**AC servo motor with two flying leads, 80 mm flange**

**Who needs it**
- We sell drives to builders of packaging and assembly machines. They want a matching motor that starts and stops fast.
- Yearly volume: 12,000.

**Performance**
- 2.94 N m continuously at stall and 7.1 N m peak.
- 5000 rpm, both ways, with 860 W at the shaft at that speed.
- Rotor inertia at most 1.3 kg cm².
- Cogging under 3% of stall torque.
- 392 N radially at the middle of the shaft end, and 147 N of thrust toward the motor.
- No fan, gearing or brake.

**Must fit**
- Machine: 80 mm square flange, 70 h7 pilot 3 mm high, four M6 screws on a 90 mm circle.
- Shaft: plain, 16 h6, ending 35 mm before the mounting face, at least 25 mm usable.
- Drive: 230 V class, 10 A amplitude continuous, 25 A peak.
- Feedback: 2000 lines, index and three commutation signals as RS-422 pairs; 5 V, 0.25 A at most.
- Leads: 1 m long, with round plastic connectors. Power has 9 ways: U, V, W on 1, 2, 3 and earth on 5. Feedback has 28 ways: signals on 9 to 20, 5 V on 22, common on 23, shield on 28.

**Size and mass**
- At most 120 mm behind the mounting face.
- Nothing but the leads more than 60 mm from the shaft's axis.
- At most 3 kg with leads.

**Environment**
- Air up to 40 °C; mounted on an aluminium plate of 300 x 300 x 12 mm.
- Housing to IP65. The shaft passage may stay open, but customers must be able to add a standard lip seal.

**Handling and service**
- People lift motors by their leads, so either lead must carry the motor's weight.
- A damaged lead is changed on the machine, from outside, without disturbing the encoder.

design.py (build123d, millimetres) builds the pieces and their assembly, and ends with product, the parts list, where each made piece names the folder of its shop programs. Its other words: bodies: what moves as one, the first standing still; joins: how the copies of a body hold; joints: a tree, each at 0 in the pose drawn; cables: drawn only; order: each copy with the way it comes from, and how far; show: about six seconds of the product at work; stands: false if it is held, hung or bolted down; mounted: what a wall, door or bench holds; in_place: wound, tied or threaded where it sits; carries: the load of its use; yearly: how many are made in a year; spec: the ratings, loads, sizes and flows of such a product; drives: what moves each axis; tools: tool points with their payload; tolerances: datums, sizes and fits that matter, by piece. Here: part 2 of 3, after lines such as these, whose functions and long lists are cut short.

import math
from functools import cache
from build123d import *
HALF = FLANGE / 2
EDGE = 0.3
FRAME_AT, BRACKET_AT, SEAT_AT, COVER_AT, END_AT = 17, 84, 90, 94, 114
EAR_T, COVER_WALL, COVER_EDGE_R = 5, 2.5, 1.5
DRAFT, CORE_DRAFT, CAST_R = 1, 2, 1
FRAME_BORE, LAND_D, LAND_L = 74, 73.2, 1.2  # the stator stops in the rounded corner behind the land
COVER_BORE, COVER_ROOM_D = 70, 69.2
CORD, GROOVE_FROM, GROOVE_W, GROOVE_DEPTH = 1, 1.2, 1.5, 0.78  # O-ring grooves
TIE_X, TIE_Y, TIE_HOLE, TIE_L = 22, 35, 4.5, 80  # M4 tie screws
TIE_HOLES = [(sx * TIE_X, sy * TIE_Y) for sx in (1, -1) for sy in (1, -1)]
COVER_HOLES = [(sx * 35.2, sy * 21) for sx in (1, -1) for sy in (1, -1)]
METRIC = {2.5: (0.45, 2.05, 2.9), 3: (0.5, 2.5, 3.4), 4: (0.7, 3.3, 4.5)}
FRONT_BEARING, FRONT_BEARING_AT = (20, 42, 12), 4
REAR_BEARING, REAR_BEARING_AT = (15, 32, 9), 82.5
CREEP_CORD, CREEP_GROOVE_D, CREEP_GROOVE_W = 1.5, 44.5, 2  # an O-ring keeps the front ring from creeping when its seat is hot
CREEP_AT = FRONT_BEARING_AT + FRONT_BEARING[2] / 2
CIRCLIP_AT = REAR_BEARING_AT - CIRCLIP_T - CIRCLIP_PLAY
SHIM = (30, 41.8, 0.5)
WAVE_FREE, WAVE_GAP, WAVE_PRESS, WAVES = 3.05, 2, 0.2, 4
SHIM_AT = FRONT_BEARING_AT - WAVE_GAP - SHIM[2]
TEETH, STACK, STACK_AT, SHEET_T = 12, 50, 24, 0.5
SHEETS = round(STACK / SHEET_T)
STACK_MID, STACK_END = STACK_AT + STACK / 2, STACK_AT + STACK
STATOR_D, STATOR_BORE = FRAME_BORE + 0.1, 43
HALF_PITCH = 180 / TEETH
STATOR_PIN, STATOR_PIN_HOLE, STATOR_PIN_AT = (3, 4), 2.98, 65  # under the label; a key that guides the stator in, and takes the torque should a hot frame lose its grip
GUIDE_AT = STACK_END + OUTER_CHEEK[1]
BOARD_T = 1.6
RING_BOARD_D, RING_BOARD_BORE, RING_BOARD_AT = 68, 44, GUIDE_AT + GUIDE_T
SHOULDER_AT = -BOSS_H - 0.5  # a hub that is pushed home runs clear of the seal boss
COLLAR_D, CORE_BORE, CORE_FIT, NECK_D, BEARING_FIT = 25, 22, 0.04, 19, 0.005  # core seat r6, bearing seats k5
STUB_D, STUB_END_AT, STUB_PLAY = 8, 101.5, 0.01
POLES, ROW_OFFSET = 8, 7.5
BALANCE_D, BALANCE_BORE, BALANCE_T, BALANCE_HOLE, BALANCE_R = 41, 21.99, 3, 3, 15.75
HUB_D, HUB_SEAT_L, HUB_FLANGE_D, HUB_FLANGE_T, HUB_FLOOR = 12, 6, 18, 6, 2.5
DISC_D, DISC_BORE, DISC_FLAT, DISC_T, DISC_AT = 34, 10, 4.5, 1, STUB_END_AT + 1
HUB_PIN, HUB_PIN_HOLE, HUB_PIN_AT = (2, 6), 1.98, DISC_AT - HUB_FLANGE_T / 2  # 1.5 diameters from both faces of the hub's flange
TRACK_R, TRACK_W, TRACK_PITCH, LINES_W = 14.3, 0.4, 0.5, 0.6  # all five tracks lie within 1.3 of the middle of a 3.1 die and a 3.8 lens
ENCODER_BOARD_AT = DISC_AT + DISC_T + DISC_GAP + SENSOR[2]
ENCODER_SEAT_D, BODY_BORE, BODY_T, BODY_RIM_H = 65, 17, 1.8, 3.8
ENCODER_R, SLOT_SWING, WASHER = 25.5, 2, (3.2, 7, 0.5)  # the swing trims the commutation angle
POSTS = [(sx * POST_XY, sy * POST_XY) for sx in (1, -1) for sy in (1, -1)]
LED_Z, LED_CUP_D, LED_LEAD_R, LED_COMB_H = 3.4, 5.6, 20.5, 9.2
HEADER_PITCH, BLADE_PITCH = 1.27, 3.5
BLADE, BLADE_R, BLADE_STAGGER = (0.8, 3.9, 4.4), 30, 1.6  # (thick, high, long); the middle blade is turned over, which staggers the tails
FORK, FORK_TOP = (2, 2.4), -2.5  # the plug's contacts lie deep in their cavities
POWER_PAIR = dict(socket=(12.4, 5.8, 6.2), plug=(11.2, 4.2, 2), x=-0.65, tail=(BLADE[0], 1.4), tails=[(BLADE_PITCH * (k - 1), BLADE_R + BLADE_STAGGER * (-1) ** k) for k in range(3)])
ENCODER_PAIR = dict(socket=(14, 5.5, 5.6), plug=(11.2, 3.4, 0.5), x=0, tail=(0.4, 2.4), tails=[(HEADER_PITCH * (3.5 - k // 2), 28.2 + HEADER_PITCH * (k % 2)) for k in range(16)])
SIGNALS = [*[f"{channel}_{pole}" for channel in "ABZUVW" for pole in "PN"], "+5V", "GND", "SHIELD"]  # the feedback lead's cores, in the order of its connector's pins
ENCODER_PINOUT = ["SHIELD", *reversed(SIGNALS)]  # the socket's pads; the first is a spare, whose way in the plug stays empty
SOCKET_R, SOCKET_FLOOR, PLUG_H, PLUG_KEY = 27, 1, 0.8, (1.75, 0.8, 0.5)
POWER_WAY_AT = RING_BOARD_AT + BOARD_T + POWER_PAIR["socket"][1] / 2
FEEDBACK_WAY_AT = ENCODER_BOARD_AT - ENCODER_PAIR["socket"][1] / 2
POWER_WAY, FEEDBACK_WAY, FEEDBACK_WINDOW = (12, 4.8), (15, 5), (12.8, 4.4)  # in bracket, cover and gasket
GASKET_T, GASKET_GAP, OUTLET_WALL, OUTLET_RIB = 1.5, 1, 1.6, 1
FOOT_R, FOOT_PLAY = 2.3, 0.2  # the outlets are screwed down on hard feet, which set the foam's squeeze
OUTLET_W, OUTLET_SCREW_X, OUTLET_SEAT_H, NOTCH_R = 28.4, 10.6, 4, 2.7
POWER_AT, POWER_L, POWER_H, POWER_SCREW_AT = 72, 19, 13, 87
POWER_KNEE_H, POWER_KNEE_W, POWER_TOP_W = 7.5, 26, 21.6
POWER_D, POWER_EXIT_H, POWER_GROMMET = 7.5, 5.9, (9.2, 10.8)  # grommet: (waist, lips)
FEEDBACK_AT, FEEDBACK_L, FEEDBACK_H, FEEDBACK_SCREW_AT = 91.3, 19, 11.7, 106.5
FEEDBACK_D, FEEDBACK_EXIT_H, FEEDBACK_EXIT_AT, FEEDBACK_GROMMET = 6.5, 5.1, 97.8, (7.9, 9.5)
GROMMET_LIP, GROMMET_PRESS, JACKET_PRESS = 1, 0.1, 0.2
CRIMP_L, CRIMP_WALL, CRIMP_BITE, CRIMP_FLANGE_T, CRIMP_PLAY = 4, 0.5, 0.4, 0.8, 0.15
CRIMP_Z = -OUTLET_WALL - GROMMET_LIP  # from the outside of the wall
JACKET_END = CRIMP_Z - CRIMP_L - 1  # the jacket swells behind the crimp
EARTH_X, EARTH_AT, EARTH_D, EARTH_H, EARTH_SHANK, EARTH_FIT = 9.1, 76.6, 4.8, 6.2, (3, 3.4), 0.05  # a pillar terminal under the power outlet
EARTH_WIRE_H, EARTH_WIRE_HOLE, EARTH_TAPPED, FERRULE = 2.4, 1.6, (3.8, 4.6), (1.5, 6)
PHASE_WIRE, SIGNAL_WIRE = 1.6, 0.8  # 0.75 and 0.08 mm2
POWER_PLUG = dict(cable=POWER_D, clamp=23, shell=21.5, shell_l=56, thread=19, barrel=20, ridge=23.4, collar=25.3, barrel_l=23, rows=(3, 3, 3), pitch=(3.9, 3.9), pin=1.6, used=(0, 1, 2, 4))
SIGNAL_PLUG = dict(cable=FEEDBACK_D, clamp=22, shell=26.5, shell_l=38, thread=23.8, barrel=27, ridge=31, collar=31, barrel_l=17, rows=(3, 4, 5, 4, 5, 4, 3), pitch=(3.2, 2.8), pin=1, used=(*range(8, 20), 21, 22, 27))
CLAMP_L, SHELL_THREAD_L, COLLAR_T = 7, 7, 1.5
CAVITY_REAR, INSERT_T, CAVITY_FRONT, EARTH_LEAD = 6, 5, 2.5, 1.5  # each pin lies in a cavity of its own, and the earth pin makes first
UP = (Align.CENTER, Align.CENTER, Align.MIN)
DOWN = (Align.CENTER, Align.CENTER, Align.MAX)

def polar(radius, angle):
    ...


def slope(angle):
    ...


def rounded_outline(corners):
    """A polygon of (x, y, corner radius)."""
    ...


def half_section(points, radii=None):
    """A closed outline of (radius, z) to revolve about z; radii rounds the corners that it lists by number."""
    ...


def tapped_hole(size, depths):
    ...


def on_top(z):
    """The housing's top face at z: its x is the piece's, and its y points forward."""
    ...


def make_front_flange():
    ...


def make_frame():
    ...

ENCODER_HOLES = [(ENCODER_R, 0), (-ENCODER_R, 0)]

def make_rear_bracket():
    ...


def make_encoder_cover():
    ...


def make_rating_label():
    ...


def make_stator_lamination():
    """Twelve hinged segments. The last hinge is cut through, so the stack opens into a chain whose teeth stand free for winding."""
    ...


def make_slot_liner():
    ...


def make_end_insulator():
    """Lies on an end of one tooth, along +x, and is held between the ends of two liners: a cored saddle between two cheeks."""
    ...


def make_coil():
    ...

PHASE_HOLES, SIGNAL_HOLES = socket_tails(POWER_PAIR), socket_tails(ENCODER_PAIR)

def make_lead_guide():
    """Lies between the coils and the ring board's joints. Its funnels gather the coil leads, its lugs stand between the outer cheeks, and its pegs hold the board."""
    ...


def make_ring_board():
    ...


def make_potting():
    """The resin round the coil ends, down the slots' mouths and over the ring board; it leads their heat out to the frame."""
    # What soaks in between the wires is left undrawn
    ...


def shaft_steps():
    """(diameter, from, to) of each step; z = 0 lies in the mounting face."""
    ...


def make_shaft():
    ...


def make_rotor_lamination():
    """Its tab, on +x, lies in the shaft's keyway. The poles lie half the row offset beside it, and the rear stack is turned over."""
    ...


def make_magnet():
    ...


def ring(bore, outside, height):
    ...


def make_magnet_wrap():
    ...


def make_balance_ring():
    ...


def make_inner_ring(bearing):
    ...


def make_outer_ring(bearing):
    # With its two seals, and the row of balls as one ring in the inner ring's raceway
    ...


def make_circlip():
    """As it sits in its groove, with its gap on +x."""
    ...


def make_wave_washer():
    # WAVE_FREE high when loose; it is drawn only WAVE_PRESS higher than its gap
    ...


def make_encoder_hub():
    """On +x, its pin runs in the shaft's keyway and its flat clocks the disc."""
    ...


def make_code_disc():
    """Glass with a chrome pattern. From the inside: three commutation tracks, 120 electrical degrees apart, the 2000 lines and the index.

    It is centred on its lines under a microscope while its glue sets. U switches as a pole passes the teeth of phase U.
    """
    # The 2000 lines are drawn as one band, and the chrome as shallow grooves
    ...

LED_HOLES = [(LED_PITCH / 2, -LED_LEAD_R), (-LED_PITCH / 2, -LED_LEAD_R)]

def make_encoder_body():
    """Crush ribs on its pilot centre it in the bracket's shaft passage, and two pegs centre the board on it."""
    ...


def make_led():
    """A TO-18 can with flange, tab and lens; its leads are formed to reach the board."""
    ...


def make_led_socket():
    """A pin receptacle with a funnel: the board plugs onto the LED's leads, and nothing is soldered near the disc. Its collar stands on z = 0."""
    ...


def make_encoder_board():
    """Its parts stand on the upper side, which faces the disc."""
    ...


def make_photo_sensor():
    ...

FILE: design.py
# ======================================================================== plugs and sockets in the housing
# z = 0 lies in the housing's top face, and y points forward.
PLUG_NOSE, BLADE_TOP = SOCKET_R + SOCKET_FLOOR - HALF, BLADE_R + BLADE[2] / 2 - HALF
BLADE_PLACES = [Pos(x, 0, BLADE_R - HALF) * Rot(Y=180 * k) for k, (x, _) in enumerate(POWER_PAIR["tails"])]
FORK_PLACES = [Pos(X=x) for x, _ in POWER_PAIR["tails"]]


def plug_outline(pair):
    """A groove off the middle keys it."""
    with BuildSketch() as outline:
        RectangleRounded(*pair["plug"])
        with Locations((PLUG_KEY[0], pair["plug"][1] / 2)):
            Rectangle(PLUG_KEY[1], 2 * PLUG_KEY[2], mode=Mode.SUBTRACT)
    return outline.sketch


def socket_shell(pair):
    with BuildPart() as shell:
        with Locations((0, 0, SOCKET_R - HALF)):
            Box(*pair["socket"], align=UP)
        with BuildSketch(Plane.XY.offset(PLUG_NOSE)):
            add(plug_outline(pair))
        extrude(amount=-PLUG_NOSE, mode=Mode.SUBTRACT)
    return shell.part


def plug_shell(pair):
    with BuildPart() as shell:
        with BuildSketch(Plane.XY.offset(PLUG_NOSE)):
            add(plug_outline(pair))
        extrude(amount=PLUG_H - PLUG_NOSE)
        chamfer(shell.edges().group_by(Axis.Z)[0], EDGE)
    return shell.part


def make_encoder_socket():
    # Its pins and its plug's contacts are left undrawn
    d, length = ENCODER_PAIR["tail"]
    with BuildPart() as socket:
        add(socket_shell(ENCODER_PAIR))
        with Locations(*[Pos(x, -ENCODER_PAIR["socket"][1] / 2, radius - HALF) * Rot(X=90) for x, radius in ENCODER_PAIR["tails"]]):
            Cylinder(d / 2, length, align=UP)
    return socket.part


def make_power_blade():
    """It stands on the ring board, with its tail off its middle."""
    wide, length = POWER_PAIR["tail"]
    with BuildPart() as blade:
        with Locations((0, POWER_PAIR["socket"][1] / 2, 0)):
            Box(*BLADE, align=(Align.CENTER, Align.MAX, Align.CENTER))
            with Locations((0, length / 2, BLADE_STAGGER)):
                Box(wide, length, wide)
    return blade.part


def make_power_socket():
    blade = make_power_blade()
    with BuildPart() as socket:
        add(socket_shell(POWER_PAIR))
        with Locations(*BLADE_PLACES):
            add(blade, mode=Mode.SUBTRACT)
    return socket.part


def make_power_fork():
    """It grips a blade, and is crimped to its core at the top."""
    with BuildPart() as fork:
        with BuildSketch(Plane.XY.offset(FORK_TOP)):
            Rectangle(*FORK)
        extrude(amount=PLUG_NOSE + EDGE - FORK_TOP)
        with Locations((0, 0, BLADE_TOP + EDGE)):
            Box(BLADE[0], FORK[1], BLADE[2] + EDGE, align=DOWN, mode=Mode.SUBTRACT)
    return fork.part


def make_power_plug():
    with BuildPart() as plug:
        add(plug_shell(POWER_PAIR))
        with Locations(*FORK_PLACES):
            Box(*FORK, -2 * PLUG_NOSE, mode=Mode.SUBTRACT)
            with Locations((0, 0, BLADE_TOP + EDGE)):
                Box(BLADE[0] + 0.1, BLADE[1], BLADE[2] + EDGE, align=(Align.CENTER, Align.MIN, Align.MAX), mode=Mode.SUBTRACT)
    return plug.part


# ======================================================================== cable outlets
# An outlet's rim and a gasket's underside lie in z = 0, with the front at y = 0; they reach rearward along -y.
def outlet_block(levels, length, inset=0):
    """A ruled block through (height, width) levels; front and rear lean in by the draft."""
    with BuildPart() as block:
        for height, wide in levels:
            with BuildSketch(Plane.XY.offset(height)):
                with Locations((0, -length / 2)):
                    Rectangle(wide - 2 * inset, length - 2 * inset - 2 * height * slope(DRAFT))
        loft(ruled=True)
    return block.part


def screw_notches(y):
    """The scallops in which the two screw heads sit."""
    with BuildPart() as notches:
        with BuildSketch(Plane.XY.offset(OUTLET_SEAT_H - GASKET_GAP)):
            with Locations((OUTLET_SCREW_X + 5, y), (-OUTLET_SCREW_X - 5, y)):
                RectangleRounded(2 * (NOTCH_R + 5), 2 * NOTCH_R, NOTCH_R - 0.4)
        extrude(amount=POWER_H, taper=-0.6)
    return notches.part


POWER_SCREW_Y, FEEDBACK_SCREW_Y = POWER_AT - POWER_SCREW_AT, FEEDBACK_AT - FEEDBACK_SCREW_AT
POWER_LEVELS = [(0, OUTLET_W), (POWER_KNEE_H - GASKET_GAP, POWER_KNEE_W), (POWER_H - GASKET_GAP, POWER_TOP_W)]
FEEDBACK_LEVELS = [(0, OUTLET_W), (FEEDBACK_H - GASKET_GAP, OUTLET_W - 0.8)]
# Where a lead leaves: z points out along it, and y up.
POWER_EXIT = Plane((0, -0.1, POWER_EXIT_H - GASKET_GAP), x_dir=(-1, 0, 0), z_dir=(0, 1, 0))
FEEDBACK_EXIT = Plane((OUTLET_W / 2 - 0.15, FEEDBACK_AT - FEEDBACK_EXIT_AT, FEEDBACK_EXIT_H - GASKET_GAP), x_dir=(0, 1, 0), z_dir=(1, 0, 0))


def arch(wide, exit_plane):
    """Round about the lead, with drafted sides down to the outlet's rim."""
    r, drop = wide / 2, exit_plane.origin.Z
    foot = r + drop * slope(DRAFT)
    with BuildSketch() as outline:
        with BuildLine():
            ThreePointArc((r, 0), (0, r), (-r, 0))
            Polyline((-r, 0), (-foot, -drop), (foot, -drop), (r, 0))
        make_face()
    return outline.sketch


def exit_slot(exit_plane, grommet):
    """The wall is open downward, so the outlet drops over a finished lead"""
    with BuildPart() as slot:
        with BuildSketch(exit_plane.offset(0.5)):
            add(arch(grommet[0], exit_plane))
        extrude(amount=-OUTLET_WALL - 1)
    return slot.part


def crimp_d(cable):
    return cable - 2 * CRIMP_BITE + 2 * CRIMP_WALL


def outlet_room(levels, length, screw_y, exit_plane, cable, grommet):
    """The hollow of an outlet. Walls follow the scallops, and a cradle behind the exit traps the crimp's flange."""
    (h0, w0), (h1, w1) = levels[-2:]
    ceiling = (h1 - OUTLET_WALL, w1 + (w0 - w1) * OUTLET_WALL / (h1 - h0))
    wide, deep = grommet[1] + 2 * CRIMP_PLAY, CRIMP_FLANGE_T + CRIMP_PLAY + 0.1 - CRIMP_Z
    with BuildPart() as cradle:
        with BuildSketch(exit_plane.location * Pos(Y=-exit_plane.origin.Z) * Rot(X=-90)):
            Rectangle(wide + 2 * OUTLET_RIB, deep + OUTLET_RIB, align=(Align.CENTER, Align.MIN))
            Rectangle(wide, deep, align=(Align.CENTER, Align.MIN), mode=Mode.SUBTRACT)
        extrude(amount=h1, taper=-DRAFT)
        with BuildSketch(exit_plane):
            add(arch(crimp_d(cable) + 2 * CRIMP_PLAY, exit_plane))
        extrude(amount=JACKET_END, mode=Mode.SUBTRACT)
    with BuildPart() as room:
        add(outlet_block([*levels[:-1], ceiling], length, OUTLET_WALL))
        with BuildSketch():
            for side in (1, -1):
                with Locations((side * (OUTLET_SCREW_X + 5), screw_y - 5)):
                    RectangleRounded(2 * (NOTCH_R + 6.1), 2 * (NOTCH_R + 6.1), NOTCH_R + 0.7)
        extrude(amount=POWER_H, taper=-DRAFT, mode=Mode.SUBTRACT)
        add(cradle.part, mode=Mode.SUBTRACT)
    return room.part


def outlet_feet(length, screw_y):
    """The two hard feet, from round each screw out to the rear corner."""
    inner, outer, front = OUTLET_SCREW_X - FOOT_R, OUTLET_W / 2, screw_y + FOOT_R
    with BuildPart() as feet:
        with BuildSketch():
            add(rounded_outline([(inner, front, FOOT_R), (inner, -length, 0.5), (outer, -length, 0.9), (outer, front, 0.5)]))
            mirror(about=Plane.YZ)
        extrude(amount=GASKET_GAP, dir=(0, 0, -1), taper=DRAFT)
    return feet.part


def outlet(levels, length, screw_y, exit_plane, cable, grommet):
    with BuildPart() as cover:
        add(outlet_block(levels, length))
        fillet([e for e in cover.edges() if e.center().Z > 0.1 and (abs(e.tangent_at(0).Z) > 0.5 or e.center().Z > levels[-1][0] - 0.1)], 0.8)
        add(outlet_room(levels, length, screw_y, exit_plane, cable, grommet), mode=Mode.SUBTRACT)
        add(screw_notches(screw_y), mode=Mode.SUBTRACT)
        add(outlet_feet(length, screw_y))
        with Locations((OUTLET_SCREW_X, screw_y, -GASKET_GAP), (-OUTLET_SCREW_X, screw_y, -GASKET_GAP)):
            Cylinder(METRIC[2.5][2] / 2, OUTLET_SEAT_H, align=UP, mode=Mode.SUBTRACT)
        add(exit_slot(exit_plane, grommet), mode=Mode.SUBTRACT)
    return cover.part


def make_power_outlet():
    with BuildPart() as cover:
        add(outlet(POWER_LEVELS, POWER_L, POWER_SCREW_Y, POWER_EXIT, POWER_D, POWER_GROMMET))
        # a rib on the rear wall keeps the power plug down, between two of its cores
        with BuildSketch():
            with Locations((POWER_PAIR["x"] - PLUG_KEY[0], OUTLET_WALL + 0.2 - POWER_L)):
                Rectangle(OUTLET_RIB, 2)
        extrude(amount=POWER_H - GASKET_GAP - 1, taper=-0.55)
    return cover.part


def make_feedback_outlet():
    with BuildPart() as cover:
        add(outlet(FEEDBACK_LEVELS, FEEDBACK_L, FEEDBACK_SCREW_Y, FEEDBACK_EXIT, FEEDBACK_D, FEEDBACK_GROMMET))
        # behind the screws its shoulders slope, like the power outlet's
        top = FEEDBACK_H - GASKET_GAP
        with BuildSketch(Plane.XZ.offset(-FEEDBACK_SCREW_Y)):
            Polygon((OUTLET_W / 2 + 0.2, OUTLET_SEAT_H), (OUTLET_W / 2 + 0.2, top + 0.5), (POWER_TOP_W / 2, top + 0.5), align=None)
            mirror(about=Plane.YZ)
        extrude(amount=6, mode=Mode.SUBTRACT)
    return cover.part


def gasket_corners(length, screw_y):
    """The outline as (x, y, corner radius): a tongue passes between the outlet's feet."""
    half, clear = OUTLET_W / 2, FOOT_R + FOOT_PLAY
    tongue = OUTLET_SCREW_X - clear
    side = [(tongue, -length, 0.8), (tongue, screw_y + clear, clear), (half, screw_y + clear, 0.5), (half, 0, 0.8)]
    return [*side, *[(-x, y, r) for x, y, r in reversed(side)]]


# (length, screws, window and its middle, round holes)
POWER_GASKET = (FEEDBACK_AT - POWER_AT, POWER_SCREW_Y, POWER_WAY, (POWER_PAIR["x"], POWER_AT - POWER_WAY_AT), [(EARTH_X, POWER_AT - EARTH_AT, EARTH_D + 0.2)])
FEEDBACK_GASKET = (FEEDBACK_L, FEEDBACK_SCREW_Y, FEEDBACK_WINDOW, (0, FEEDBACK_AT - FEEDBACK_WAY_AT), [])


def gasket(length, screw_y, window, middle, holes):
    """A full self-adhesive pad with a window for the plug, so that it also seals the housing's seam beneath it."""
    with BuildPart() as pad:
        with BuildSketch():
            add(rounded_outline(gasket_corners(length, screw_y)))
            with Locations(middle):
                SlotOverall(*window, mode=Mode.SUBTRACT)
            for x, y, d in holes:
                with Locations((x, y)):
                    Circle(d / 2, mode=Mode.SUBTRACT)
        extrude(amount=GASKET_T)
    return pad.part


def make_power_gasket():
    return gasket(*POWER_GASKET)


def make_feedback_gasket():
    return gasket(*FEEDBACK_GASKET)


def make_grommet(cable, sizes, exit_plane):
    """Drawn loose: the wall's slot and the jacket press it, and its flat foot seals on the gasket. z = 0 is the outside of the wall."""
    waist, lips = sizes
    with BuildPart() as grommet:
        for wide, start, length in ((lips, CRIMP_Z, GROMMET_LIP), (waist + 2 * GROMMET_PRESS, -OUTLET_WALL, OUTLET_WALL), (lips, 0, GROMMET_LIP)):
            with BuildSketch(Plane.XY.offset(start)):
                add(arch(wide, exit_plane))
            extrude(amount=length)
        fillet(grommet.edges().group_by(Axis.Z)[-1].sort_by(Axis.Y)[1:], 0.6)
        Cylinder(cable / 2 - JACKET_PRESS, 2 * CRIMP_L, mode=Mode.SUBTRACT)
    return grommet.part


def make_cable_clamp(cable, grommet, exit_plane):
    """A sleeve that is crimped into the jacket on the bench. Its flange backs the grommet's lip, and can neither slide nor turn in the outlet's cradle."""
    with BuildPart() as clamp:
        Cylinder(crimp_d(cable) / 2, CRIMP_L, align=DOWN)
        with BuildSketch():
            add(arch(grommet[1], exit_plane))
        extrude(amount=-CRIMP_FLANGE_T)
        Cylinder(cable / 2 - CRIMP_BITE, CRIMP_L, align=DOWN, mode=Mode.SUBTRACT)
    return clamp.part


def earth_profile():
    """From the tip of the shank to the top; z = 0 bears on the frame."""
    shank, length, r = (EARTH_SHANK[0] + EARTH_FIT) / 2, EARTH_SHANK[1], EARTH_D / 2
    return [(shank - EDGE, -length), (shank, EDGE - length), (shank, 0), (r, 0), (r, EARTH_H - EDGE), (r - EDGE, EARTH_H)]


def make_earth_terminal():
    """A pillar terminal with a knurled shank; its set screw clamps the earth core's ferrule, which enters along y."""
    with BuildPart() as terminal:
        revolve(half_section([(0, -EARTH_SHANK[1]), *earth_profile(), (0, EARTH_H)]), Axis.Z)
        with Locations((0, 0, EARTH_H)):
            add(tapped_hole(3, EARTH_TAPPED), mode=Mode.SUBTRACT)
        with Locations(Pos(Z=EARTH_WIRE_H) * Rot(X=90)):
            Cylinder(EARTH_WIRE_HOLE / 2, 2 * EARTH_D, mode=Mode.SUBTRACT)
    return terminal.part


def make_earth_ferrule():
    """Filled by its wire; z = 0 is its mouth."""
    r, length = FERRULE[0] / 2, FERRULE[1]
    with BuildPart() as ferrule:
        revolve(half_section([(0, 0), (r + 0.15, 0), (r, -0.5), (r, -length), (0, -length)]), Axis.Z)
    return ferrule.part


# ======================================================================== connectors
def cavities(plug):
    (across, down), rows = plug["pitch"], plug["rows"]
    return [((k - (count - 1) / 2) * across, ((len(rows) - 1) / 2 - row) * down) for row, count in enumerate(rows) for k in range(count)]


def make_receptacle(plug):
    """A free-hanging receptacle with a collar, a coarse two-start coupling thread and a key; z = 0 meets the backshell."""
    r, length, ridge = plug["barrel"] / 2, plug["barrel_l"], plug["ridge"] / 2
    with BuildPart() as thread:
        with BuildLine() as path:
            Helix(6.4, 6.4 * 1.15, r, center=(0, 0, length - 9.5))
        with BuildSketch(Plane.XZ):
            with Locations((r, length - 9.5)):
                Polygon((-0.3, -1.1), (ridge - r, -0.6), (ridge - r, 0.6), (-0.3, 1.1), align=None)
        sweep(path=path.wire(), is_frenet=True)
    seat, collar = CAVITY_REAR - SHELL_THREAD_L, length - 11
    face = seat + INSERT_T + CAVITY_FRONT
    with BuildPart() as body:
        revolve(half_section([(0, -SHELL_THREAD_L), (plug["thread"] / 2, -SHELL_THREAD_L), (plug["thread"] / 2, 0), (r, 0),
                              (r, collar - COLLAR_T), (plug["collar"] / 2, collar - COLLAR_T), (plug["collar"] / 2, collar), (r, collar),
                              (r, length - EDGE), (r - EDGE, length), (r - 1.8, length), (r - 1.8, face), (0, face)]), Axis.Z)
        with Locations((0, r - 2, face)):
            Box(2, 1.2, length - face - 2, align=UP)
        pin = plug["pin"] / 2
        cavity = revolve(half_section([(0, -CAVITY_REAR), (pin + 0.7, -CAVITY_REAR), (pin + 0.7, 0), (pin + 0.3, 0), (pin + 0.3, INSERT_T), (pin + 0.7, INSERT_T), (pin + 0.7, face - seat), (0, face - seat)]),
                         Axis.Z, mode=Mode.PRIVATE)
        with Locations(*[(x, y, seat) for x, y in cavities(plug)]):
            add(cavity, mode=Mode.SUBTRACT)
        with PolarLocations(0, 2, 100):
            add(thread.part)
    return body.part


def make_backshell(plug):
    """A long ribbed shell with its saddle clamp shut on the jacket."""
    r, length, clamp, jacket, thread = plug["shell"] / 2, plug["shell_l"], plug["clamp"] / 2, plug["cable"] / 2, plug["thread"] / 2
    waist = min(r, clamp) - 1.5
    with BuildPart() as shell:
        revolve(half_section([(jacket, 0), (jacket + 3, 0), (jacket + 3, CLAMP_L), (clamp, CLAMP_L), (clamp, CLAMP_L + 3), (waist, CLAMP_L + 4), (r, length - 20), (r, length), (thread, length),
                              (thread, length - SHELL_THREAD_L - 1), (r - 2.2, length - SHELL_THREAD_L - 1), (r - 2.2, length - 20), (waist - 2, CLAMP_L + 3), (jacket, CLAMP_L + 3)], {3: 1}), Axis.Z)
        with BuildSketch():
            RectangleRounded(2 * clamp - 1, 7, 1.5)
            Circle(jacket, mode=Mode.SUBTRACT)
        extrude(amount=CLAMP_L)
        with BuildSketch(Plane.XZ.offset(-3.5)):
            with Locations((clamp - 3.2, CLAMP_L / 2), (3.2 - clamp, CLAMP_L / 2)):
                Circle(2.2)
        extrude(amount=-1.8)
        with PolarLocations(0, 6, 20):
            add(extrude(half_section([(r - 1, length - 25), (r + 1.8, length - 20), (r + 1.8, length - 7), (r - 1, length - 3)]), amount=1.5, both=True, mode=Mode.PRIVATE))
    return shell.part


PIN_TAIL = 5


def make_crimp_pin(d, longer=0):
    """Its shoulder bears on the floor of its cavity at z = 0, and its barb springs out in front."""
    r, tip = d / 2, INSERT_T + 11 + longer
    with BuildPart() as pin:
        revolve(half_section([(0, -1), (r, -1), (r, -PIN_TAIL), (r + 0.3, -PIN_TAIL), (r + 0.3, -0.8), (r + 0.65, -0.8), (r + 0.65, 0), (r + 0.27, 0), (r + 0.27, INSERT_T), (r + 0.62, INSERT_T),
                              (r, INSERT_T + 2), (r, tip - 1), (0.2, tip), (0, tip)]), Axis.Z)
    return pin.part


# ======================================================================== standard parts
def make_cap_screw(d, length):
    head, key = {3: (5.5, 2.5), 4: (7, 3)}[d]
    with BuildPart() as screw:
        revolve(half_section([(0, -length), (0.38 * d, -length), (d / 2, 0.12 * d - length), (d / 2, 0), (head / 2, 0), (head / 2, 0.9 * d), (0.45 * head, d), (0, d)]), Axis.Z)
        with BuildSketch(Plane.XY.offset(d)):
            RegularPolygon(key / 2, 6, major_radius=False)
        extrude(amount=-0.55 * d, mode=Mode.SUBTRACT)
    return screw.part


def make_pan_screw(d, length, pointed=False):
    head, high = {2.2: (4.2, 1.83), 2.5: (5, 2.1), 3: (5.6, 2.4)}[d]
    tip = [(0.1 * d, -length), (d / 2, 0.8 * d - length)] if pointed else [(0.38 * d, -length), (d / 2, 0.12 * d - length)]
    with BuildPart() as screw:
        revolve(half_section([(0, -length), *tip, (d / 2, 0), (head / 2, 0), (head / 2, high), (0, high)], {5: 0.55 * high}), Axis.Z)
        with BuildSketch(Plane.XY.offset(high)):
            Rectangle(0.5 * head, 0.2 * d)
            Rectangle(0.2 * d, 0.5 * head)
        extrude(amount=-0.55 * high, mode=Mode.SUBTRACT)
    return screw.part


def make_set_screw(d, length):
    with BuildPart() as screw:
        revolve(half_section([(0, -length), (0.38 * d, -length), (d / 2, 0.12 * d - length), (d / 2, 0), (0, 0)]), Axis.Z)
        with BuildSketch():
            RegularPolygon(d / 4, 6, major_radius=False)
        extrude(amount=-0.4 * d, mode=Mode.SUBTRACT)
    return screw.part


def make_dowel(d, length):
    with BuildPart() as dowel:
        Cylinder(d / 2, length, align=UP)
        chamfer(dowel.edges().filter_by(GeomType.CIRCLE), EDGE)
    return dowel.part


def make_o_ring(outside, cord=CORD):
    with BuildPart() as o_ring:
        Torus((outside - cord) / 2, cord / 2)
    return o_ring.part


# ======================================================================== places
MOTOR = Plane((0, 0, HALF), x_dir=(-1, 0, 0), z_dir=(0, 1, 0)).location
FORWARD = Rot(Y=180)


def at(depth, x=0, y=0, angle=0):
    return MOTOR * Pos(x, y, depth) * Rot(Z=angle)


def on_frame(depth, height, x=0):
    return MOTOR * on_top(depth).location * Pos(x, 0, height)


def lying(plug, x, y, heading):
    """A connector on the floor, with its clamp at x, y; heading is measured from +y toward -x."""
    way = (*polar(1, 90 + heading), 0)
    return Plane((x, y, plug["collar"] / 2), x_dir=(*polar(1, 180 + heading), 0), z_dir=way).location


POWER_PLUG_PLACE = lying(POWER_PLUG, 129.5, 168, 7.5)
SIGNAL_PLUG_PLACE = lying(SIGNAL_PLUG, 103, 149, 21)
POWER_OUTLET_PLACE = on_frame(POWER_AT, GASKET_GAP)
FEEDBACK_OUTLET_PLACE = on_frame(FEEDBACK_AT, GASKET_GAP)
POWER_EXIT_PLACE = POWER_OUTLET_PLACE * POWER_EXIT.location
FEEDBACK_EXIT_PLACE = FEEDBACK_OUTLET_PLACE * FEEDBACK_EXIT.location
POWER_PAIR_PLACE = on_frame(POWER_WAY_AT, 0, POWER_PAIR["x"])
ENCODER_PAIR_PLACE = on_frame(FEEDBACK_WAY_AT, 0, ENCODER_PAIR["x"])
EARTH_PLACE = on_frame(EARTH_AT, 0, EARTH_X)
FERRULE_H = EARTH_WIRE_H - (EARTH_WIRE_HOLE - FERRULE[0]) / 2
FERRULE_PLACE = at(EARTH_AT + FERRULE[1] / 2 + 0.1, EARTH_X, HALF + FERRULE_H)
ENCODER_BOARD_PLACE = at(ENCODER_BOARD_AT + BOARD_T) * FORWARD
TOOTH_ANGLES = [2 * HALF_PITCH * k for k in range(TEETH)]
GROOVE_MID = GROOVE_FROM + GROOVE_W / 2
MAGNET_ANGLES = [360 / POLES * k + side * ROW_OFFSET / 2 for side in (-1, 1) for k in range(POLES)]


def pin_places(plug, place):
    return [place * Pos(*cavities(plug)[k], plug["shell_l"] - SHELL_THREAD_L + CAVITY_REAR) for k in plug["used"]]


if __name__ == "__main__":
    stator_sheet, rotor_sheet, liner, insulator, coil = make_stator_lamination(), make_rotor_lamination(), make_slot_liner(), make_end_insulator(), make_coil()
    magnet, balance_ring, housing_o_ring = make_magnet(), make_balance_ring(), make_o_ring(FRAME_BORE)
    tie_screw, cover_screw, outlet_screw = make_cap_screw(4, TIE_L), make_cap_screw(3, 10), make_pan_screw(2.5, 8)
    encoder_screw, board_screw, washer = make_pan_screw(3, 8), make_pan_screw(2.2, 9.5, pointed=True), ring(*WASHER)
    power_pin, signal_pin, led_socket = make_crimp_pin(POWER_PLUG["pin"]), make_crimp_pin(SIGNAL_PLUG["pin"]), make_led_socket()
    blade, fork = make_power_blade(), make_power_fork()
    *phase_pins, earth_pin = pin_places(POWER_PLUG, POWER_PLUG_PLACE)
    assembly = Compound(children=[
        at(0) * make_front_flange(),  # Front flange-1
        at(FRAME_AT) * make_frame(),  # Frame-1
        at(BRACKET_AT) * make_rear_bracket(),  # Rear bracket-1
        at(COVER_AT) * make_encoder_cover(),  # Encoder cover-1
        at(0) * make_shaft(),  # Shaft-1
        *[at(depth) * housing_o_ring for depth in (FRAME_AT + GROOVE_MID, BRACKET_AT - GROOVE_MID)],  # Housing O-ring
        at(COVER_AT + GROOVE_MID) * make_o_ring(COVER_BORE),  # Cover O-ring-1
        *[at(SEAT_AT, x, y) * tie_screw for x, y in TIE_HOLES],  # Tie screw
        *[at(COVER_AT + EAR_T, x, y) * cover_screw for x, y in COVER_HOLES],  # Cover screw
        at((FRAME_AT + BRACKET_AT) / 2, HALF) * Rot(Y=90) * make_rating_label(),  # Rating label-1
        *[at(STACK_AT + k * SHEET_T) * stator_sheet for k in range(SHEETS)],  # Stator lamination
        *[at(STACK_MID, angle=angle + HALF_PITCH) * liner for angle in TOOTH_ANGLES],  # Slot liner
        *[at(depth, angle=angle) * Rot(X=over) * insulator for depth, over in ((STACK_AT, 180), (STACK_END, 0)) for angle in TOOTH_ANGLES],  # End insulator
        *[at(STACK_MID, angle=angle) * Plane.YZ.location * coil for angle in TOOTH_ANGLES],  # Coil
        at(GUIDE_AT) * make_lead_guide(),  # Lead guide-1
        at(RING_BOARD_AT) * make_ring_board(),  # Ring board-1
        POWER_PAIR_PLACE * make_power_socket(),  # Power socket-1
        *[POWER_PAIR_PLACE * place * blade for place in BLADE_PLACES],  # Power blade
        at(0) * make_potting(),  # Potting-1
        at(STATOR_PIN_AT, HALF) * Rot(Y=-90) * make_dowel(*STATOR_PIN),  # Stator pin-1
        *[(at(STACK_AT + k * SHEET_T) if k < SHEETS // 2 else at(STACK_AT + (k + 1) * SHEET_T) * Rot(X=180)) * rotor_sheet for k in range(SHEETS)],  # Rotor lamination
        *[at(STACK_AT + k // POLES * STACK / 2, angle=angle) * magnet for k, angle in enumerate(MAGNET_ANGLES)],  # Magnet
        at(STACK_AT) * make_magnet_wrap(),  # Magnet wrap-1
        *[at(depth) * balance_ring for depth in (STACK_AT - BALANCE_T, STACK_END)],  # Balance ring
        at(FRONT_BEARING_AT) * make_inner_ring(FRONT_BEARING),  # Front bearing inner ring-1
        at(FRONT_BEARING_AT) * make_outer_ring(FRONT_BEARING),  # Front bearing outer ring-1
        at(REAR_BEARING_AT) * make_inner_ring(REAR_BEARING),  # Rear bearing inner ring-1
        at(REAR_BEARING_AT) * make_outer_ring(REAR_BEARING),  # Rear bearing outer ring-1
        at(CREEP_AT) * make_o_ring(FRONT_BEARING[1] + 2 * CREEP_CORD, CREEP_CORD),  # Bearing O-ring-1
        at(CIRCLIP_AT) * make_circlip(),  # Circlip-1
        at(SHIM_AT) * ring(*SHIM),  # Shim-1
        at(SHIM_AT + SHIM[2]) * make_wave_washer(),  # Wave washer-1
        at(COVER_AT) * make_encoder_body(),  # Encoder body-1
        *[at(COVER_AT + BODY_T, x, y) * washer for x, y in ENCODER_HOLES],  # Encoder washer

        *[at(COVER_AT + BODY_T + WASHER[2], x, y) * encoder_screw for x, y in ENCODER_HOLES],  # Encoder screw
        at(COVER_AT + LED_Z, 0, -TRACK_R) * make_led(),  # Encoder LED-1
        at(STUB_END_AT) * make_encoder_hub(),  # Encoder hub-1
        at(HUB_PIN_AT, HUB_FLANGE_D / 2) * Rot(Y=-90) * make_dowel(*HUB_PIN),  # Hub pin-1
        at(DISC_AT) * make_code_disc(),  # Code disc-1
        at(STUB_END_AT + HUB_FLOOR) * make_cap_screw(3, 8),  # Hub screw-1
        ENCODER_BOARD_PLACE * make_encoder_board(),  # Encoder board-1
        ENCODER_BOARD_PLACE * Pos(0, -TRACK_R, BOARD_T) * make_photo_sensor(),  # Photo sensor-1
        *[ENCODER_BOARD_PLACE * Pos(x, y, BOARD_T) * led_socket for x, y in LED_HOLES],  # LED socket
        ENCODER_PAIR_PLACE * make_encoder_socket(),  # Encoder socket-1
        *[at(ENCODER_BOARD_AT + BOARD_T, x, y) * board_screw for x, y in POSTS],  # Board screw
        ENCODER_PAIR_PLACE * plug_shell(ENCODER_PAIR),  # Encoder plug-1
        POWER_PAIR_PLACE * make_power_plug(),  # Power plug-1
        *[POWER_PAIR_PLACE * place * fork for place in FORK_PLACES],  # Power fork
        EARTH_PLACE * make_earth_terminal(),  # Earth terminal-1
        FERRULE_PLACE * make_earth_ferrule(),  # Earth ferrule-1
        EARTH_PLACE * Pos(Z=FERRULE_H + FERRULE[0] / 2 + 3) * make_set_screw(3, 3),  # Earth screw-1
        on_frame(POWER_AT, 0) * make_power_gasket(),  # Power gasket-1
        on_frame(FEEDBACK_AT, 0) * make_feedback_gasket(),  # Feedback gasket-1
        POWER_OUTLET_PLACE * make_power_outlet(),  # Power outlet-1
        FEEDBACK_OUTLET_PLACE * make_feedback_outlet(),  # Feedback outlet-1
        *[on_frame(depth, OUTLET_SEAT_H, side * OUTLET_SCREW_X) * outlet_screw for depth in (POWER_SCREW_AT, FEEDBACK_SCREW_AT) for side in (1, -1)],  # Outlet screw
        POWER_EXIT_PLACE * make_grommet(POWER_D, POWER_GROMMET, POWER_EXIT),  # Power grommet-1
        FEEDBACK_EXIT_PLACE * make_grommet(FEEDBACK_D, FEEDBACK_GROMMET, FEEDBACK_EXIT),  # Feedback grommet-1
        POWER_EXIT_PLACE * Pos(Z=CRIMP_Z) * make_cable_clamp(POWER_D, POWER_GROMMET, POWER_EXIT),  # Power cable clamp-1
        FEEDBACK_EXIT_PLACE * Pos(Z=CRIMP_Z) * make_cable_clamp(FEEDBACK_D, FEEDBACK_GROMMET, FEEDBACK_EXIT),  # Feedback cable clamp-1
        POWER_PLUG_PLACE * Pos(Z=POWER_PLUG["shell_l"]) * make_receptacle(POWER_PLUG),  # Power connector-1
        POWER_PLUG_PLACE * make_backshell(POWER_PLUG),  # Power backshell-1
        *[place * power_pin for place in phase_pins],  # Power pin
        earth_pin * make_crimp_pin(POWER_PLUG["pin"], EARTH_LEAD),  # Earth pin-1
        SIGNAL_PLUG_PLACE * Pos(Z=SIGNAL_PLUG["shell_l"]) * make_receptacle(SIGNAL_PLUG),  # Feedback connector-1
        SIGNAL_PLUG_PLACE * make_backshell(SIGNAL_PLUG),  # Feedback backshell-1
        *[place * signal_pin for place in pin_places(SIGNAL_PLUG, SIGNAL_PLUG_PLACE)],  # Signal pin
    ])


def made(folder, material, finish, **more):
    return {"folder": folder, "material": material, "finish": finish, **more}


def bought(name, finish, material, grams, **more):
    return {"bought": name, "finish": finish, "material": material, "grams": grams, **more}


def copies(name, count):
    return [f"{name}-{k + 1}" for k in range(count)]


def spot(place, x=0, y=0, z=0):
    return list((place * Pos(x, y, z)).position)


def way(place, x, y, z):
    return list(((place * Pos(x, y, z)).position - place.position).normalized())


def through(*points):
    """A cable's way; each point is (place, position, direction) in that place's coordinates."""
    return [["housing", spot(place, *position), way(place, *direction)] for place, position, direction in points]


def lead(first, lay, last):
    """A jacket from its outlet, over the points where it lies, into its backshell."""
    start, end = through(*first), through(*last)
    points = [Vector(*p) for p in (start[-1][1], *lay, end[0][1])]
    headings = [((b - a).normalized() + (c - b).normalized()).normalized() for a, b, c in zip(points, points[1:], points[2:])]
    return [*start, *[["housing", list(p), list(heading)] for p, heading in zip(lay, headings)], *end]


def bundle(count, pitch):
    """Where the cores lie in a jacket."""
    side = math.ceil(math.sqrt(count))
    return [((k // side - (side - 1) / 2) * pitch, (k % side - (side - 1) / 2) * pitch) for k in range(count)]


# Where the leads lie, in the product's coordinates, but with y counted from LAY_AT behind the mounting face.
LAY_AT = 5
POWER_LAY = [
    (4.5, 47, 90), (10, 25.5, 95.5), (19.5, 15, 91.5), (34.5, 12, 82.5), (48.5, 11.5, 66.5), (61, 17, 47), (76.5, 24.5, 28.5), (95.5, 28, 14),
    (116.5, 30, 6), (134.5, 36, 4), (148, 50.5, 4), (154.5, 73.5, 4), (156, 99, 4), (150, 115.5, 5.5), (134, 127, 4.5), (113, 134.5, 5.5),
    (89.5, 135.5, 8.5), (68.5, 133, 7.5), (52, 123, 5), (43.5, 107.5, 4), (42.5, 85, 4), (48, 68, 4), (62.5, 57, 4), (85.5, 51, 7.5),
    (107, 46, 11), (130.5, 41, 10.5), (146.5, 44, 12.5), (157.5, 55.5, 12), (163, 78, 11), (159, 95, 11.5), (145.5, 113, 11.5), (128, 124.5, 10.5),
    (106, 129, 11), (86, 124.5, 15.5), (72.5, 113, 18), (69.5, 97, 18), (74, 70.5, 20.5), (82, 49.5, 21.5), (94.5, 37, 19.5), (112, 33, 19.5),
    (131, 37.5, 19.5), (142.5, 49, 20.5), (144, 65, 22.5), (136.5, 91, 21.5), (132.5, 116, 20), (131, 144, 14.5),
]
FEEDBACK_LAY = [
    (-24, 88.5, 83), (-28, 75.5, 81.5), (-22.5, 59, 84.5), (-6.5, 41, 88), (12, 23.5, 87.5), (25.5, 18.5, 83.5), (41.5, 18, 68), (51, 21, 51),
    (62.5, 29.5, 30), (75.5, 32, 14), (92.5, 34.5, 5), (106.5, 43, 3.5), (114, 61, 3.5), (114, 80.5, 4), (104, 97, 3.5), (87, 109.5, 4),
    (70, 115.5, 11), (57.5, 113, 22), (55, 108.5, 35.5), (61, 101.5, 44.5), (72, 83.5, 47.5), (84.5, 65, 50), (101, 54.5, 49), (118.5, 54, 47.5),
    (135.5, 63.5, 45), (148, 81.5, 40), (153.5, 100, 36), (147, 114.5, 33.5), (129.5, 128, 30), (107, 135.5, 27.5), (83, 136.5, 23.5), (62.5, 130.5, 17.5),
    (46.5, 117.5, 12.5), (38.5, 100, 10.5), (38.5, 79, 10.5), (47, 63.5, 10.5), (65, 52.5, 11.5), (92, 43.5, 14), (114, 40, 17), (129.5, 45.5, 17),
    (139, 60, 15.5), (140, 81, 13.5), (133, 102.5, 13.5), (118, 122.5, 17.5),
]
JACKET_IN = CLAMP_L + 4
POWER_COLOURS = ("#c0281e plastic", "#e8e8e8 plastic", "#202020 plastic", "#3a9a3a plastic")
PAIR_COLOURS = ("#3a9a3a", "#2850b4", "#d8b820", "#8a8a8a", "#7a4a20", "#e07820")
SIGNAL_COLOURS = [f"{colour} plastic" for colour in (*[c for c in PAIR_COLOURS for _ in "+-"], "#c0281e", "#202020", "#b8b8b8")]


def phase_core(k):
    """U, V or W: from the power plug up and forward into the jacket, where they lie in an arc over the earth core."""
    rise = [(POWER_PAIR_PLACE * FORK_PLACES[k], (0, 0, z), (0, 0, 1)) for z in (FORK_TOP, PLUG_H)]
    return through(*rise, (POWER_EXIT_PLACE, (*polar(0.75 * PHASE_WIRE, 90 * k), JACKET_END), (0, 0, 1)))


def earth_core():
    """From its terminal in a half turn under the phases into the jacket."""
    mouth = FERRULE_PLACE * Pos(-3 * PHASE_WIRE, 0, 3 * PHASE_WIRE)
    return through((FERRULE_PLACE, (0, 0, 0), (0, 0, 1)), (mouth, (0, 0.2, 0), (-1, 0.2, 0)), (POWER_EXIT_PLACE, (0, -0.75 * PHASE_WIRE, JACKET_END), (0, 0, 1)))


def signal_core(k):
    """From the jacket's end back and down into the encoder plug, to the way of its pad. The board lies turned over, and the pads nearer the socket's mouth serve the row beside it."""
    pad = ENCODER_PINOUT.index(SIGNALS[k], 1)
    (up, along), (x, _), row = bundle(len(SIGNALS), SIGNAL_WIRE + 0.1)[k], SIGNAL_HOLES[pad], 0.5 - pad % 2
    return through((FEEDBACK_EXIT_PLACE, (along, up, JACKET_END), (0, 0, -1)), (ENCODER_PAIR_PLACE, (-x, row * HEADER_PITCH, PLUG_H), (0, 0, -1)))


def pin_cores(plug, place, d, colours):
    """From the jacket's end to the crimp barrel of each pin."""
    starts = bundle(len(plug["used"]), d + 0.1)
    return [{"d": d, "finish": colour, "through": through((place, (*start, JACKET_IN), (0, 0, 1)), (pin, (0, 0, -PIN_TAIL + 1), (0, 0, 1)))}
            for start, pin, colour in zip(starts, pin_places(plug, place), colours)]


def jacket(exit_place, lay, plug_place):
    return lead([(exit_place, (0, 0, z), (0, 0, 1)) for z in (JACKET_END, GROMMET_LIP)], [(x, y + LAY_AT, z) for x, y, z in lay], [(plug_place, (0, 0, z), (0, 0, 1)) for z in (0, JACKET_IN)])


def shell_thread(plug, male):
    z = 0 if male else plug["shell_l"]
    return [{"male": male, "d": plug["thread"], "pitch": 1.27, "from": [0, 0, z], "to": [0, 0, z - SHELL_THREAD_L]}]


def limits(drawn, z, nominal, low, high):
    """A round face at z, whose diameter is held between nominal + low and nominal + high."""
    return {"at": [0, drawn / 2, z], "size": [round(nominal + step - drawn, 3) for step in (low, high)]}


def shaft_limits(step, nominal, low, high):
    drawn, start, end = shaft_steps()[step]
    return limits(drawn, (start + end) / 2, nominal, low, high)


def put(names, direction, travel):
    return {"put": names if isinstance(names, list) else [names], "from": direction, "travel": travel}


def stacked(name, sheets):
    return {"group": name, "steps": [{"put": [sheets[0]]}, *[put(sheet, REAR, 5) for sheet in sheets[1:]]]}


def connector_steps(name, pins, place):
    behind = way(place, 0, 0, -1)
    return {"group": name, "steps": [{"put": [f"{name} connector-1"]}, put(pins, behind, 30), put(f"{name} backshell-1", behind, 20)]}


REAR, FRONT, ABOVE, LABEL_SIDE = [0, 1, 0], [0, -1, 0], [0, 0, 1], [-1, 0, 0]
STATOR_SHEETS, ROTOR_SHEETS = copies("Stator lamination", SHEETS), copies("Rotor lamination", SHEETS)
ROTOR_PACKS = ROTOR_SHEETS[:SHEETS // 2], ROTOR_SHEETS[SHEETS // 2:]
COILS, MAGNETS, LINERS, INSULATORS = copies("Coil", TEETH), copies("Magnet", 2 * POLES), copies("Slot liner", TEETH), copies("End insulator", 2 * TEETH)
POWER_PINS, SIGNAL_PINS, LED_SOCKETS = [*copies("Power pin", 3), "Earth pin-1"], copies("Signal pin", len(SIGNAL_PLUG["used"])), copies("LED socket", 2)
BLADES, FORKS = copies("Power blade", 3), copies("Power fork", 3)
BLACK = "#161618 plastic"
POWER_HEADER = "right-angle blade header, 3 ways, 3.5 pitch, keyed, 600 V 13 A, 150 C"
POWER_HEADER_PLUG = "crimp plug with fork contacts for that header, 3 ways, 0.75 mm2, 600 V 13 A, 150 C"

product = {
    "name": "AC servo motor, 80 mm flange, with leads",
    "yearly": 12000,
    "pieces": {
        "Front flange": made("front_flange", "aluminium A380", "aluminium"),
        "Frame": made("frame", "aluminium 6063-T6", "#18181a paint"),
        "Rear bracket": made("rear_bracket", "aluminium A380", "aluminium"),
        "Encoder cover": made("encoder_cover", "aluminium A380", "aluminium"),
        "Shaft": made("shaft", "steel C45", "steel"),
        # The sheets of both cores are phosphated to insulate them, and bonded into packs
        "Stator lamination": made("stator_lamination", "electrical steel M400-50A", "steel"),
        "Rotor lamination": made("rotor_lamination", "steel DC01", "steel"),  # its flux is steady, so plain sheet serves
        "Slot liner": made("slot_liner", "PET", "#efe9d4 plastic"),  # class B, 130 C: the winding stays under it at the rated torque
        "End insulator": made("end_insulator", "PBT-GF30 V0", "#d9d2bc plastic"),
        "Coil": made("coil", "copper", "copper", flexible=True),
        "Lead guide": made("lead_guide", "PBT-GF30 V0", "#d9d2bc plastic"),
        "Ring board": made("ring_board", "FR4", "green"),
        "Earth terminal": made("earth_terminal", "brass C360", "tin"),
        "Balance ring": made("balance_ring", "brass C260", "brass"),
        "Encoder hub": made("encoder_hub", "aluminium 6061-T6", "aluminium"),
        "Encoder body": made("encoder_body", "PPS-GF40", BLACK),
        "Encoder board": made("encoder_board", "FR4", "green"),
        "Power outlet": made("power_outlet", "PBT-GF30 V0", BLACK),
        "Feedback outlet": made("feedback_outlet", "PBT-GF30 V0", BLACK),
        # The gaskets are closed-cell silicone foam with an adhesive back, squeezed by a third
        "Power gasket": made("power_gasket", "foam", "black rubber"),
        "Feedback gasket": made("feedback_gasket", "foam", "black rubber"),
        "Rating label": made("rating_label", "PET", "#e6e6e6 plastic"),
        "Potting": bought("filled epoxy potting resin, class F", "clear", "epoxy resin", 75),
        "Magnet": bought("sintered NdFeB magnet N50SH, crowned arc 13.6 x 25 x 3.5, nickel plated", "nickel", "NdFeB", 7.2),
        "Magnet wrap": bought("glass-fibre and epoxy banding tape", "clear", "glass fibre", 2),
        # Both bearings are the sealed C3 kind, with grease for 150 C
        "Front bearing inner ring": {"bought": "BEARING 6004"},
        "Front bearing outer ring": {"bought": "BEARING 6004"},
        "Rear bearing inner ring": {"bought": "BEARING 6002"},
        "Rear bearing outer ring": {"bought": "BEARING 6002"},
        "Shim": bought("shim ring DIN 988 30 x 42 x 0.5", "steel", "spring steel", 2.6),
        "Wave washer": bought(f"wave spring washer for a 42 mm bearing, 34.8 x 41.6 x 0.46, 4 waves, free height {WAVE_FREE}, 95 N at 2", "blackened steel", "spring steel", 1.5, flexible=True),
        "Circlip": bought("internal circlip DIN 472 32 x 1.2", "blackened steel", "spring steel", 2.3, flexible=True),
        "Stator pin": {"bought": "ISO2338 3x4"},
        "Housing O-ring": {"bought": "ORING 72x1", "material": "rubber FKM"},
        "Cover O-ring": {"bought": "ORING 68x1", "material": "rubber FKM"},
        "Bearing O-ring": {"bought": "ORING 42x1.5", "material": "rubber FKM"},
        # The machine screws go in with thread-locker
        "Tie screw": {"bought": f"ISO4762 M4x{TIE_L}"},
        "Cover screw": {"bought": "ISO4762 M3x10"},
        "Hub screw": {"bought": "ISO4762 M3x8"},
        "Hub pin": {"bought": "ISO2338 2x6"},
        "Encoder screw": {"bought": "ISO7045 M3x8"},
        "Encoder washer": {"bought": "ISO7089 M3"},
        "Earth screw": {"bought": "ISO4026 M3x3"},
        "Outlet screw": {"bought": "ISO7045 M2.5x8"},
        "Board screw": {"bought": "TAPPING 2.2x9.5"},
        "Earth ferrule": bought("wire-end ferrule DIN 46228 0.75 x 6", "tin", "copper", 0.05),
        "Power socket": bought(POWER_HEADER, BLACK, "PPS-GF40", 0.35),
        "Power blade": bought(POWER_HEADER, "tin", "brass C260", 0.12),
        "Power plug": bought(POWER_HEADER_PLUG, "#efe9d4 plastic", "PPS-GF40", 0.55),
        "Power fork": bought(POWER_HEADER_PLUG, "tin", "phosphor bronze", 0.25),
        "Code disc": bought("glass code disc 34 x 10 x 1, 2000 lines, index and 8-pole commutation tracks", "clear", "glass", 2.1),
        "Encoder LED": bought("infrared LED 850 nm 20 mA with lens, TO-18", "nickel", "steel", 0.3),
        "Photo sensor": bought("six-channel photodiode array with comparators, 5 V, optoQFN32", "#30303a plastic", "epoxy resin", 0.1),
        "LED socket": bought("pin receptacle for a 0.45 lead, gold, 125 C", "gold", "brass C260", 0.03),
        "Encoder socket": bought("right-angle box header, 2 x 8 ways, 1.27 pitch, keyed, gold, 1 A, 125 C", BLACK, "PPS-GF40", 0.6),
        "Encoder plug": bought("crimp plug for that header, 2 x 8 ways, gold, 1 A, 125 C", "#efe9d4 plastic", "PPS-GF40", 0.8),
        "Power grommet": bought("slide-in cable grommet for 7.5 cable in a 9.2 slot", "black rubber", "rubber EPDM", 0.25),
        "Feedback grommet": bought("slide-in cable grommet for 6.5 cable in a 7.9 slot", "black rubber", "rubber EPDM", 0.2),
        "Power cable clamp": bought("flanged strain relief crimp sleeve for 7.5 cable", "brass", "brass C260", 0.7),
        "Feedback cable clamp": bought("flanged strain relief crimp sleeve for 6.5 cable", "brass", "brass C260", 0.55),
        "Power connector": bought("CPC receptacle, shell 13, 9 ways, 600 V", BLACK, "PA6-GF30 V0", 7, threads=shell_thread(POWER_PLUG, True)),
        "Power backshell": bought("CPC backshell with cable clamp, shell 13", BLACK, "PA6-GF30 V0", 13, threads=shell_thread(POWER_PLUG, False)),
        "Power pin": bought("crimp pin contact size 16, 13 A", "gold", "brass C260", 0.5),
        "Earth pin": bought("crimp pin contact size 16, 13 A, long for earthing", "gold", "brass C260", 0.5),
        "Feedback connector": bought("CPC receptacle, shell 17, 28 ways", BLACK, "PA6-GF30 V0", 9, threads=shell_thread(SIGNAL_PLUG, True)),
        "Feedback backshell": bought("CPC backshell with cable clamp, shell 17", BLACK, "PA6-GF30 V0", 14, threads=shell_thread(SIGNAL_PLUG, False)),
        "Signal pin": bought("crimp pin contact size 20, 5 A", "gold", "brass C260", 0.25),
    },
    "tolerances": {
        "Shaft": {"datums": [[0, STUB_D / 3, STUB_END_AT], [0, (CORE_BORE + CORE_FIT) / 2, STACK_MID]], "features": [
            shaft_limits(1, FRONT_BEARING[0], 0.002, 0.011),  # k5
            shaft_limits(3, CORE_BORE, 0.028, 0.041),  # r6: the core's grip takes the reversing torque without backlash
            shaft_limits(5, REAR_BEARING[0], 0.001, 0.009),  # k5: this ring's grip holds the rotor against a pull
        ]},
        "Rotor lamination": {"features": [{"at": [0, CORE_BORE / 2, SHEET_T / 2], "size": "H7"}]},
        "Stator lamination": {"features": [limits(STATOR_D, SHEET_T / 2, FRAME_BORE, 0.03, 0.12)]},  # the shrink fit holds the segments round, and leads their heat to the frame
        "Frame": {"features": [{"at": [0, FRAME_BORE / 2, STACK_MID - FRAME_AT], "size": "H7"}]},
    },
    "bodies": {
        "housing": ["Frame-1"],
        "rotor": ["Shaft-1", *ROTOR_SHEETS, *MAGNETS, "Magnet wrap-1", *copies("Balance ring", 2), "Front bearing inner ring-1", "Rear bearing inner ring-1",
                  "Encoder hub-1", "Hub pin-1", "Code disc-1", "Hub screw-1"],
    },
    "joins": [
        *[[sheet, following, "glue"] for pack in (STATOR_SHEETS, *ROTOR_PACKS) for sheet, following in zip(pack, pack[1:])],  # dots of glue, laid on in the die
        *[[sheet, "Frame-1", "press"] for sheet in STATOR_SHEETS],  # the pack is shrunk into the heated frame
        *[[piece, "Frame-1", "press"] for piece in ("Stator pin-1", "Earth terminal-1")],
        *[[piece, "Potting-1", "glue"] for piece in (*LINERS, *INSULATORS, "Lead guide-1", "Ring board-1", "Power socket-1", "Frame-1")],
        *[[piece, "Ring board-1", "solder"] for piece in (*COILS, *BLADES)],
        *[[piece, "Shaft-1", "press"] for piece in (*ROTOR_SHEETS, *copies("Balance ring", 2), "Front bearing inner ring-1", "Rear bearing inner ring-1")],
        *[[magnet, f"Balance ring-{k // POLES + 1}", "glue"] for k, magnet in enumerate(MAGNETS)],
        *[[magnet, "Magnet wrap-1", "glue"] for magnet in MAGNETS],
        ["Rear bearing outer ring-1", "Rear bracket-1", "glue"],  # retaining compound for 180 C
        ["Hub pin-1", "Encoder hub-1", "press"],
        ["Code disc-1", "Encoder hub-1", "glue"],
        ["Encoder LED-1", "Encoder body-1", "glue"],
        *[[part, "Encoder board-1", "solder"] for part in (*LED_SOCKETS, "Photo sensor-1", "Encoder socket-1")],
        # Spring contacts grip the LED's leads and both plugs, and fingers undo them
        *[["Encoder LED-1", socket, "press"] for socket in LED_SOCKETS],
        *[[f"{name} plug-1", f"{name} socket-1", "press"] for name in ("Power", "Encoder")],
        ["Rating label-1", "Frame-1", "glue"],
        *[["Power gasket-1", piece, "glue"] for piece in ("Frame-1", "Rear bracket-1")],
        ["Feedback gasket-1", "Encoder cover-1", "glue"],  # its adhesive ends at the seam, so it comes away with the cover
        *[[pin, "Power connector-1", "snap"] for pin in POWER_PINS],
        *[[pin, "Feedback connector-1", "snap"] for pin in SIGNAL_PINS],
    ],
    "joints": [{"name": "shaft", "type": "hinge", "on": "housing", "moves": "rotor", "at": spot(MOTOR), "axis": FRONT}],
    # 9 A of amplitude give 2.94 N m with magnets at 110 C; 25 A give 8.2 cold and 7.7 at 110 C.
    # A phase has 0.40 ohm. On a 300 x 300 x 12 aluminium plate in air of 40 C (0.8 to 1.1 K/W), 9 A bring the winding to 90 to 114 C.
    # 10 A could bring it to 136 C, so the drive's overload limit is never set above 9 A. It must fall with speed, as the iron then heats the winding too.
    "drives": [{"joint": "shaft", "by": [STATOR_SHEETS[SHEETS // 4], "Magnet-1"], "rated": 2.94, "peak": 7.1, "speed": 5000 * 6, "brake": False}],
    "tools": [{"on": "Shaft-1", "at": spot(MOTOR, z=SHOULDER_AT - 3), "payload_kg": 40}],  # a motor has no payload: this is the shaft's radial load of 392 N
    # Supply, all from the servo drive in its cabinet, which also holds the fuses, the winding's overload limit and the stop circuit (torque off):
    #   U, V, W   230 V three-phase, 10 A amplitude, 25 A peak: power pins 1, 2, 3 > power lead > power plug > ring board J1 > 12 coils in star
    #   earth     earth pin 5 > power lead > earth terminal in the frame
    #   +5 V      0.25 A and common: feedback pins 22, 23 > feedback lead > encoder plug > encoder board J1 > LED, line drivers
    #   signals   A, B, Z and three commutation tracks as RS-422 pairs, and the shield: encoder board J1 > feedback lead > feedback pins 9 to 20, and 28 > the drive's encoder input
    # The cores are drawn only where they leave their jackets, and the shield as a wire
    "cables": [
        {"d": POWER_D, "finish": "black rubber", "through": jacket(POWER_EXIT_PLACE, POWER_LAY, POWER_PLUG_PLACE)},
        {"d": FEEDBACK_D, "finish": "black rubber", "through": jacket(FEEDBACK_EXIT_PLACE, FEEDBACK_LAY, SIGNAL_PLUG_PLACE)},
        *[{"d": PHASE_WIRE, "finish": colour, "through": core} for core, colour in zip((*map(phase_core, range(3)), earth_core()), POWER_COLOURS)],
        *[{"d": SIGNAL_WIRE, "finish": colour, "through": signal_core(k)} for k, colour in enumerate(SIGNAL_COLOURS)],
        *pin_cores(POWER_PLUG, POWER_PLUG_PLACE, PHASE_WIRE, POWER_COLOURS),
        *pin_cores(SIGNAL_PLUG, SIGNAL_PLUG_PLACE, SIGNAL_WIRE, SIGNAL_COLOURS),
    ],
    # Each lead comes as a finished harness, with its grommet, crimp sleeve and plug on it.
    "order": [
        {"put": ["Frame-1"]},
        put("Stator pin-1", LABEL_SIDE, 10),
        put("Earth terminal-1", ABOVE, 10),
        stacked("stator pack", STATOR_SHEETS),
        {"group": "ring board", "steps": [{"put": ["Ring board-1"]}, put(["Power socket-1", *BLADES], REAR, 5), put("Lead guide-1", FRONT, 5)]},
        {"group": "stator", "steps": [
            {"put": ["@stator pack"]},
            put(LINERS, REAR, 60),
            put(INSULATORS[:TEETH], FRONT, 10),
            put(INSULATORS[TEETH:], REAR, 10),
            {"put": COILS, "in_place": "wound"},  # the pack is opened on its hinges for this, and closed round a mandrel
            put("@ring board", REAR, 10),
        ]},
        put("@stator", REAR, 80),
        {"put": ["Potting-1"], "in_place": "poured"},
        {"group": "rear end", "steps": [
            {"put": ["Rear bracket-1"]},
            put(["Rear bearing inner ring-1", "Rear bearing outer ring-1"], FRONT, 20),
            put("Circlip-1", FRONT, 10),
            put("Housing O-ring-2", FRONT, 10),
            put("Cover O-ring-1", REAR, 10),
        ]},
        stacked("front pack", ROTOR_PACKS[0]),
        stacked("rear pack", ROTOR_PACKS[1]),
        {"group": "rotor", "steps": [
            {"put": ["Shaft-1"]},
            put("Balance ring-1", REAR, 85),
            put("@front pack", REAR, 85),
            put("@rear pack", REAR, 85),
            *[put(magnet, way(at(0, angle=angle), 1, 0, 0), 10) for magnet, angle in zip(MAGNETS, MAGNET_ANGLES)],
            put("Balance ring-2", REAR, 35),
            {"put": ["Magnet wrap-1"], "in_place": "wound"},
            put(["Front bearing inner ring-1", "Front bearing outer ring-1"], FRONT, 55),
            put("@rear end", REAR, 30),
        ]},
        put("@rotor", REAR, 125),
        {"group": "front end", "steps": [
            {"put": ["Front flange-1"]},
            put("Shim-1", REAR, 25),
            put("Wave washer-1", REAR, 25),
            put("Bearing O-ring-1", REAR, 20),
            put("Housing O-ring-1", REAR, 10),
        ]},
        put("@front end", FRONT, 60),
        put(copies("Tie screw", 4), REAR, 95),
        put("Power gasket-1", ABOVE, 10),
        put(["Power plug-1", *FORKS], ABOVE, 15),
        put("Earth ferrule-1", REAR, 6),
        put("Earth screw-1", ABOVE, 10),
        put("Power grommet-1", ABOVE, 10),
        put("Power cable clamp-1", ABOVE, 10),
        put("Power outlet-1", ABOVE, 15),
        put(["Outlet screw-1", "Outlet screw-2"], ABOVE, 20),
        put("Encoder body-1", REAR, 15),
        put(copies("Encoder washer", 2), REAR, 15),
        put(copies("Encoder screw", 2), REAR, 20),
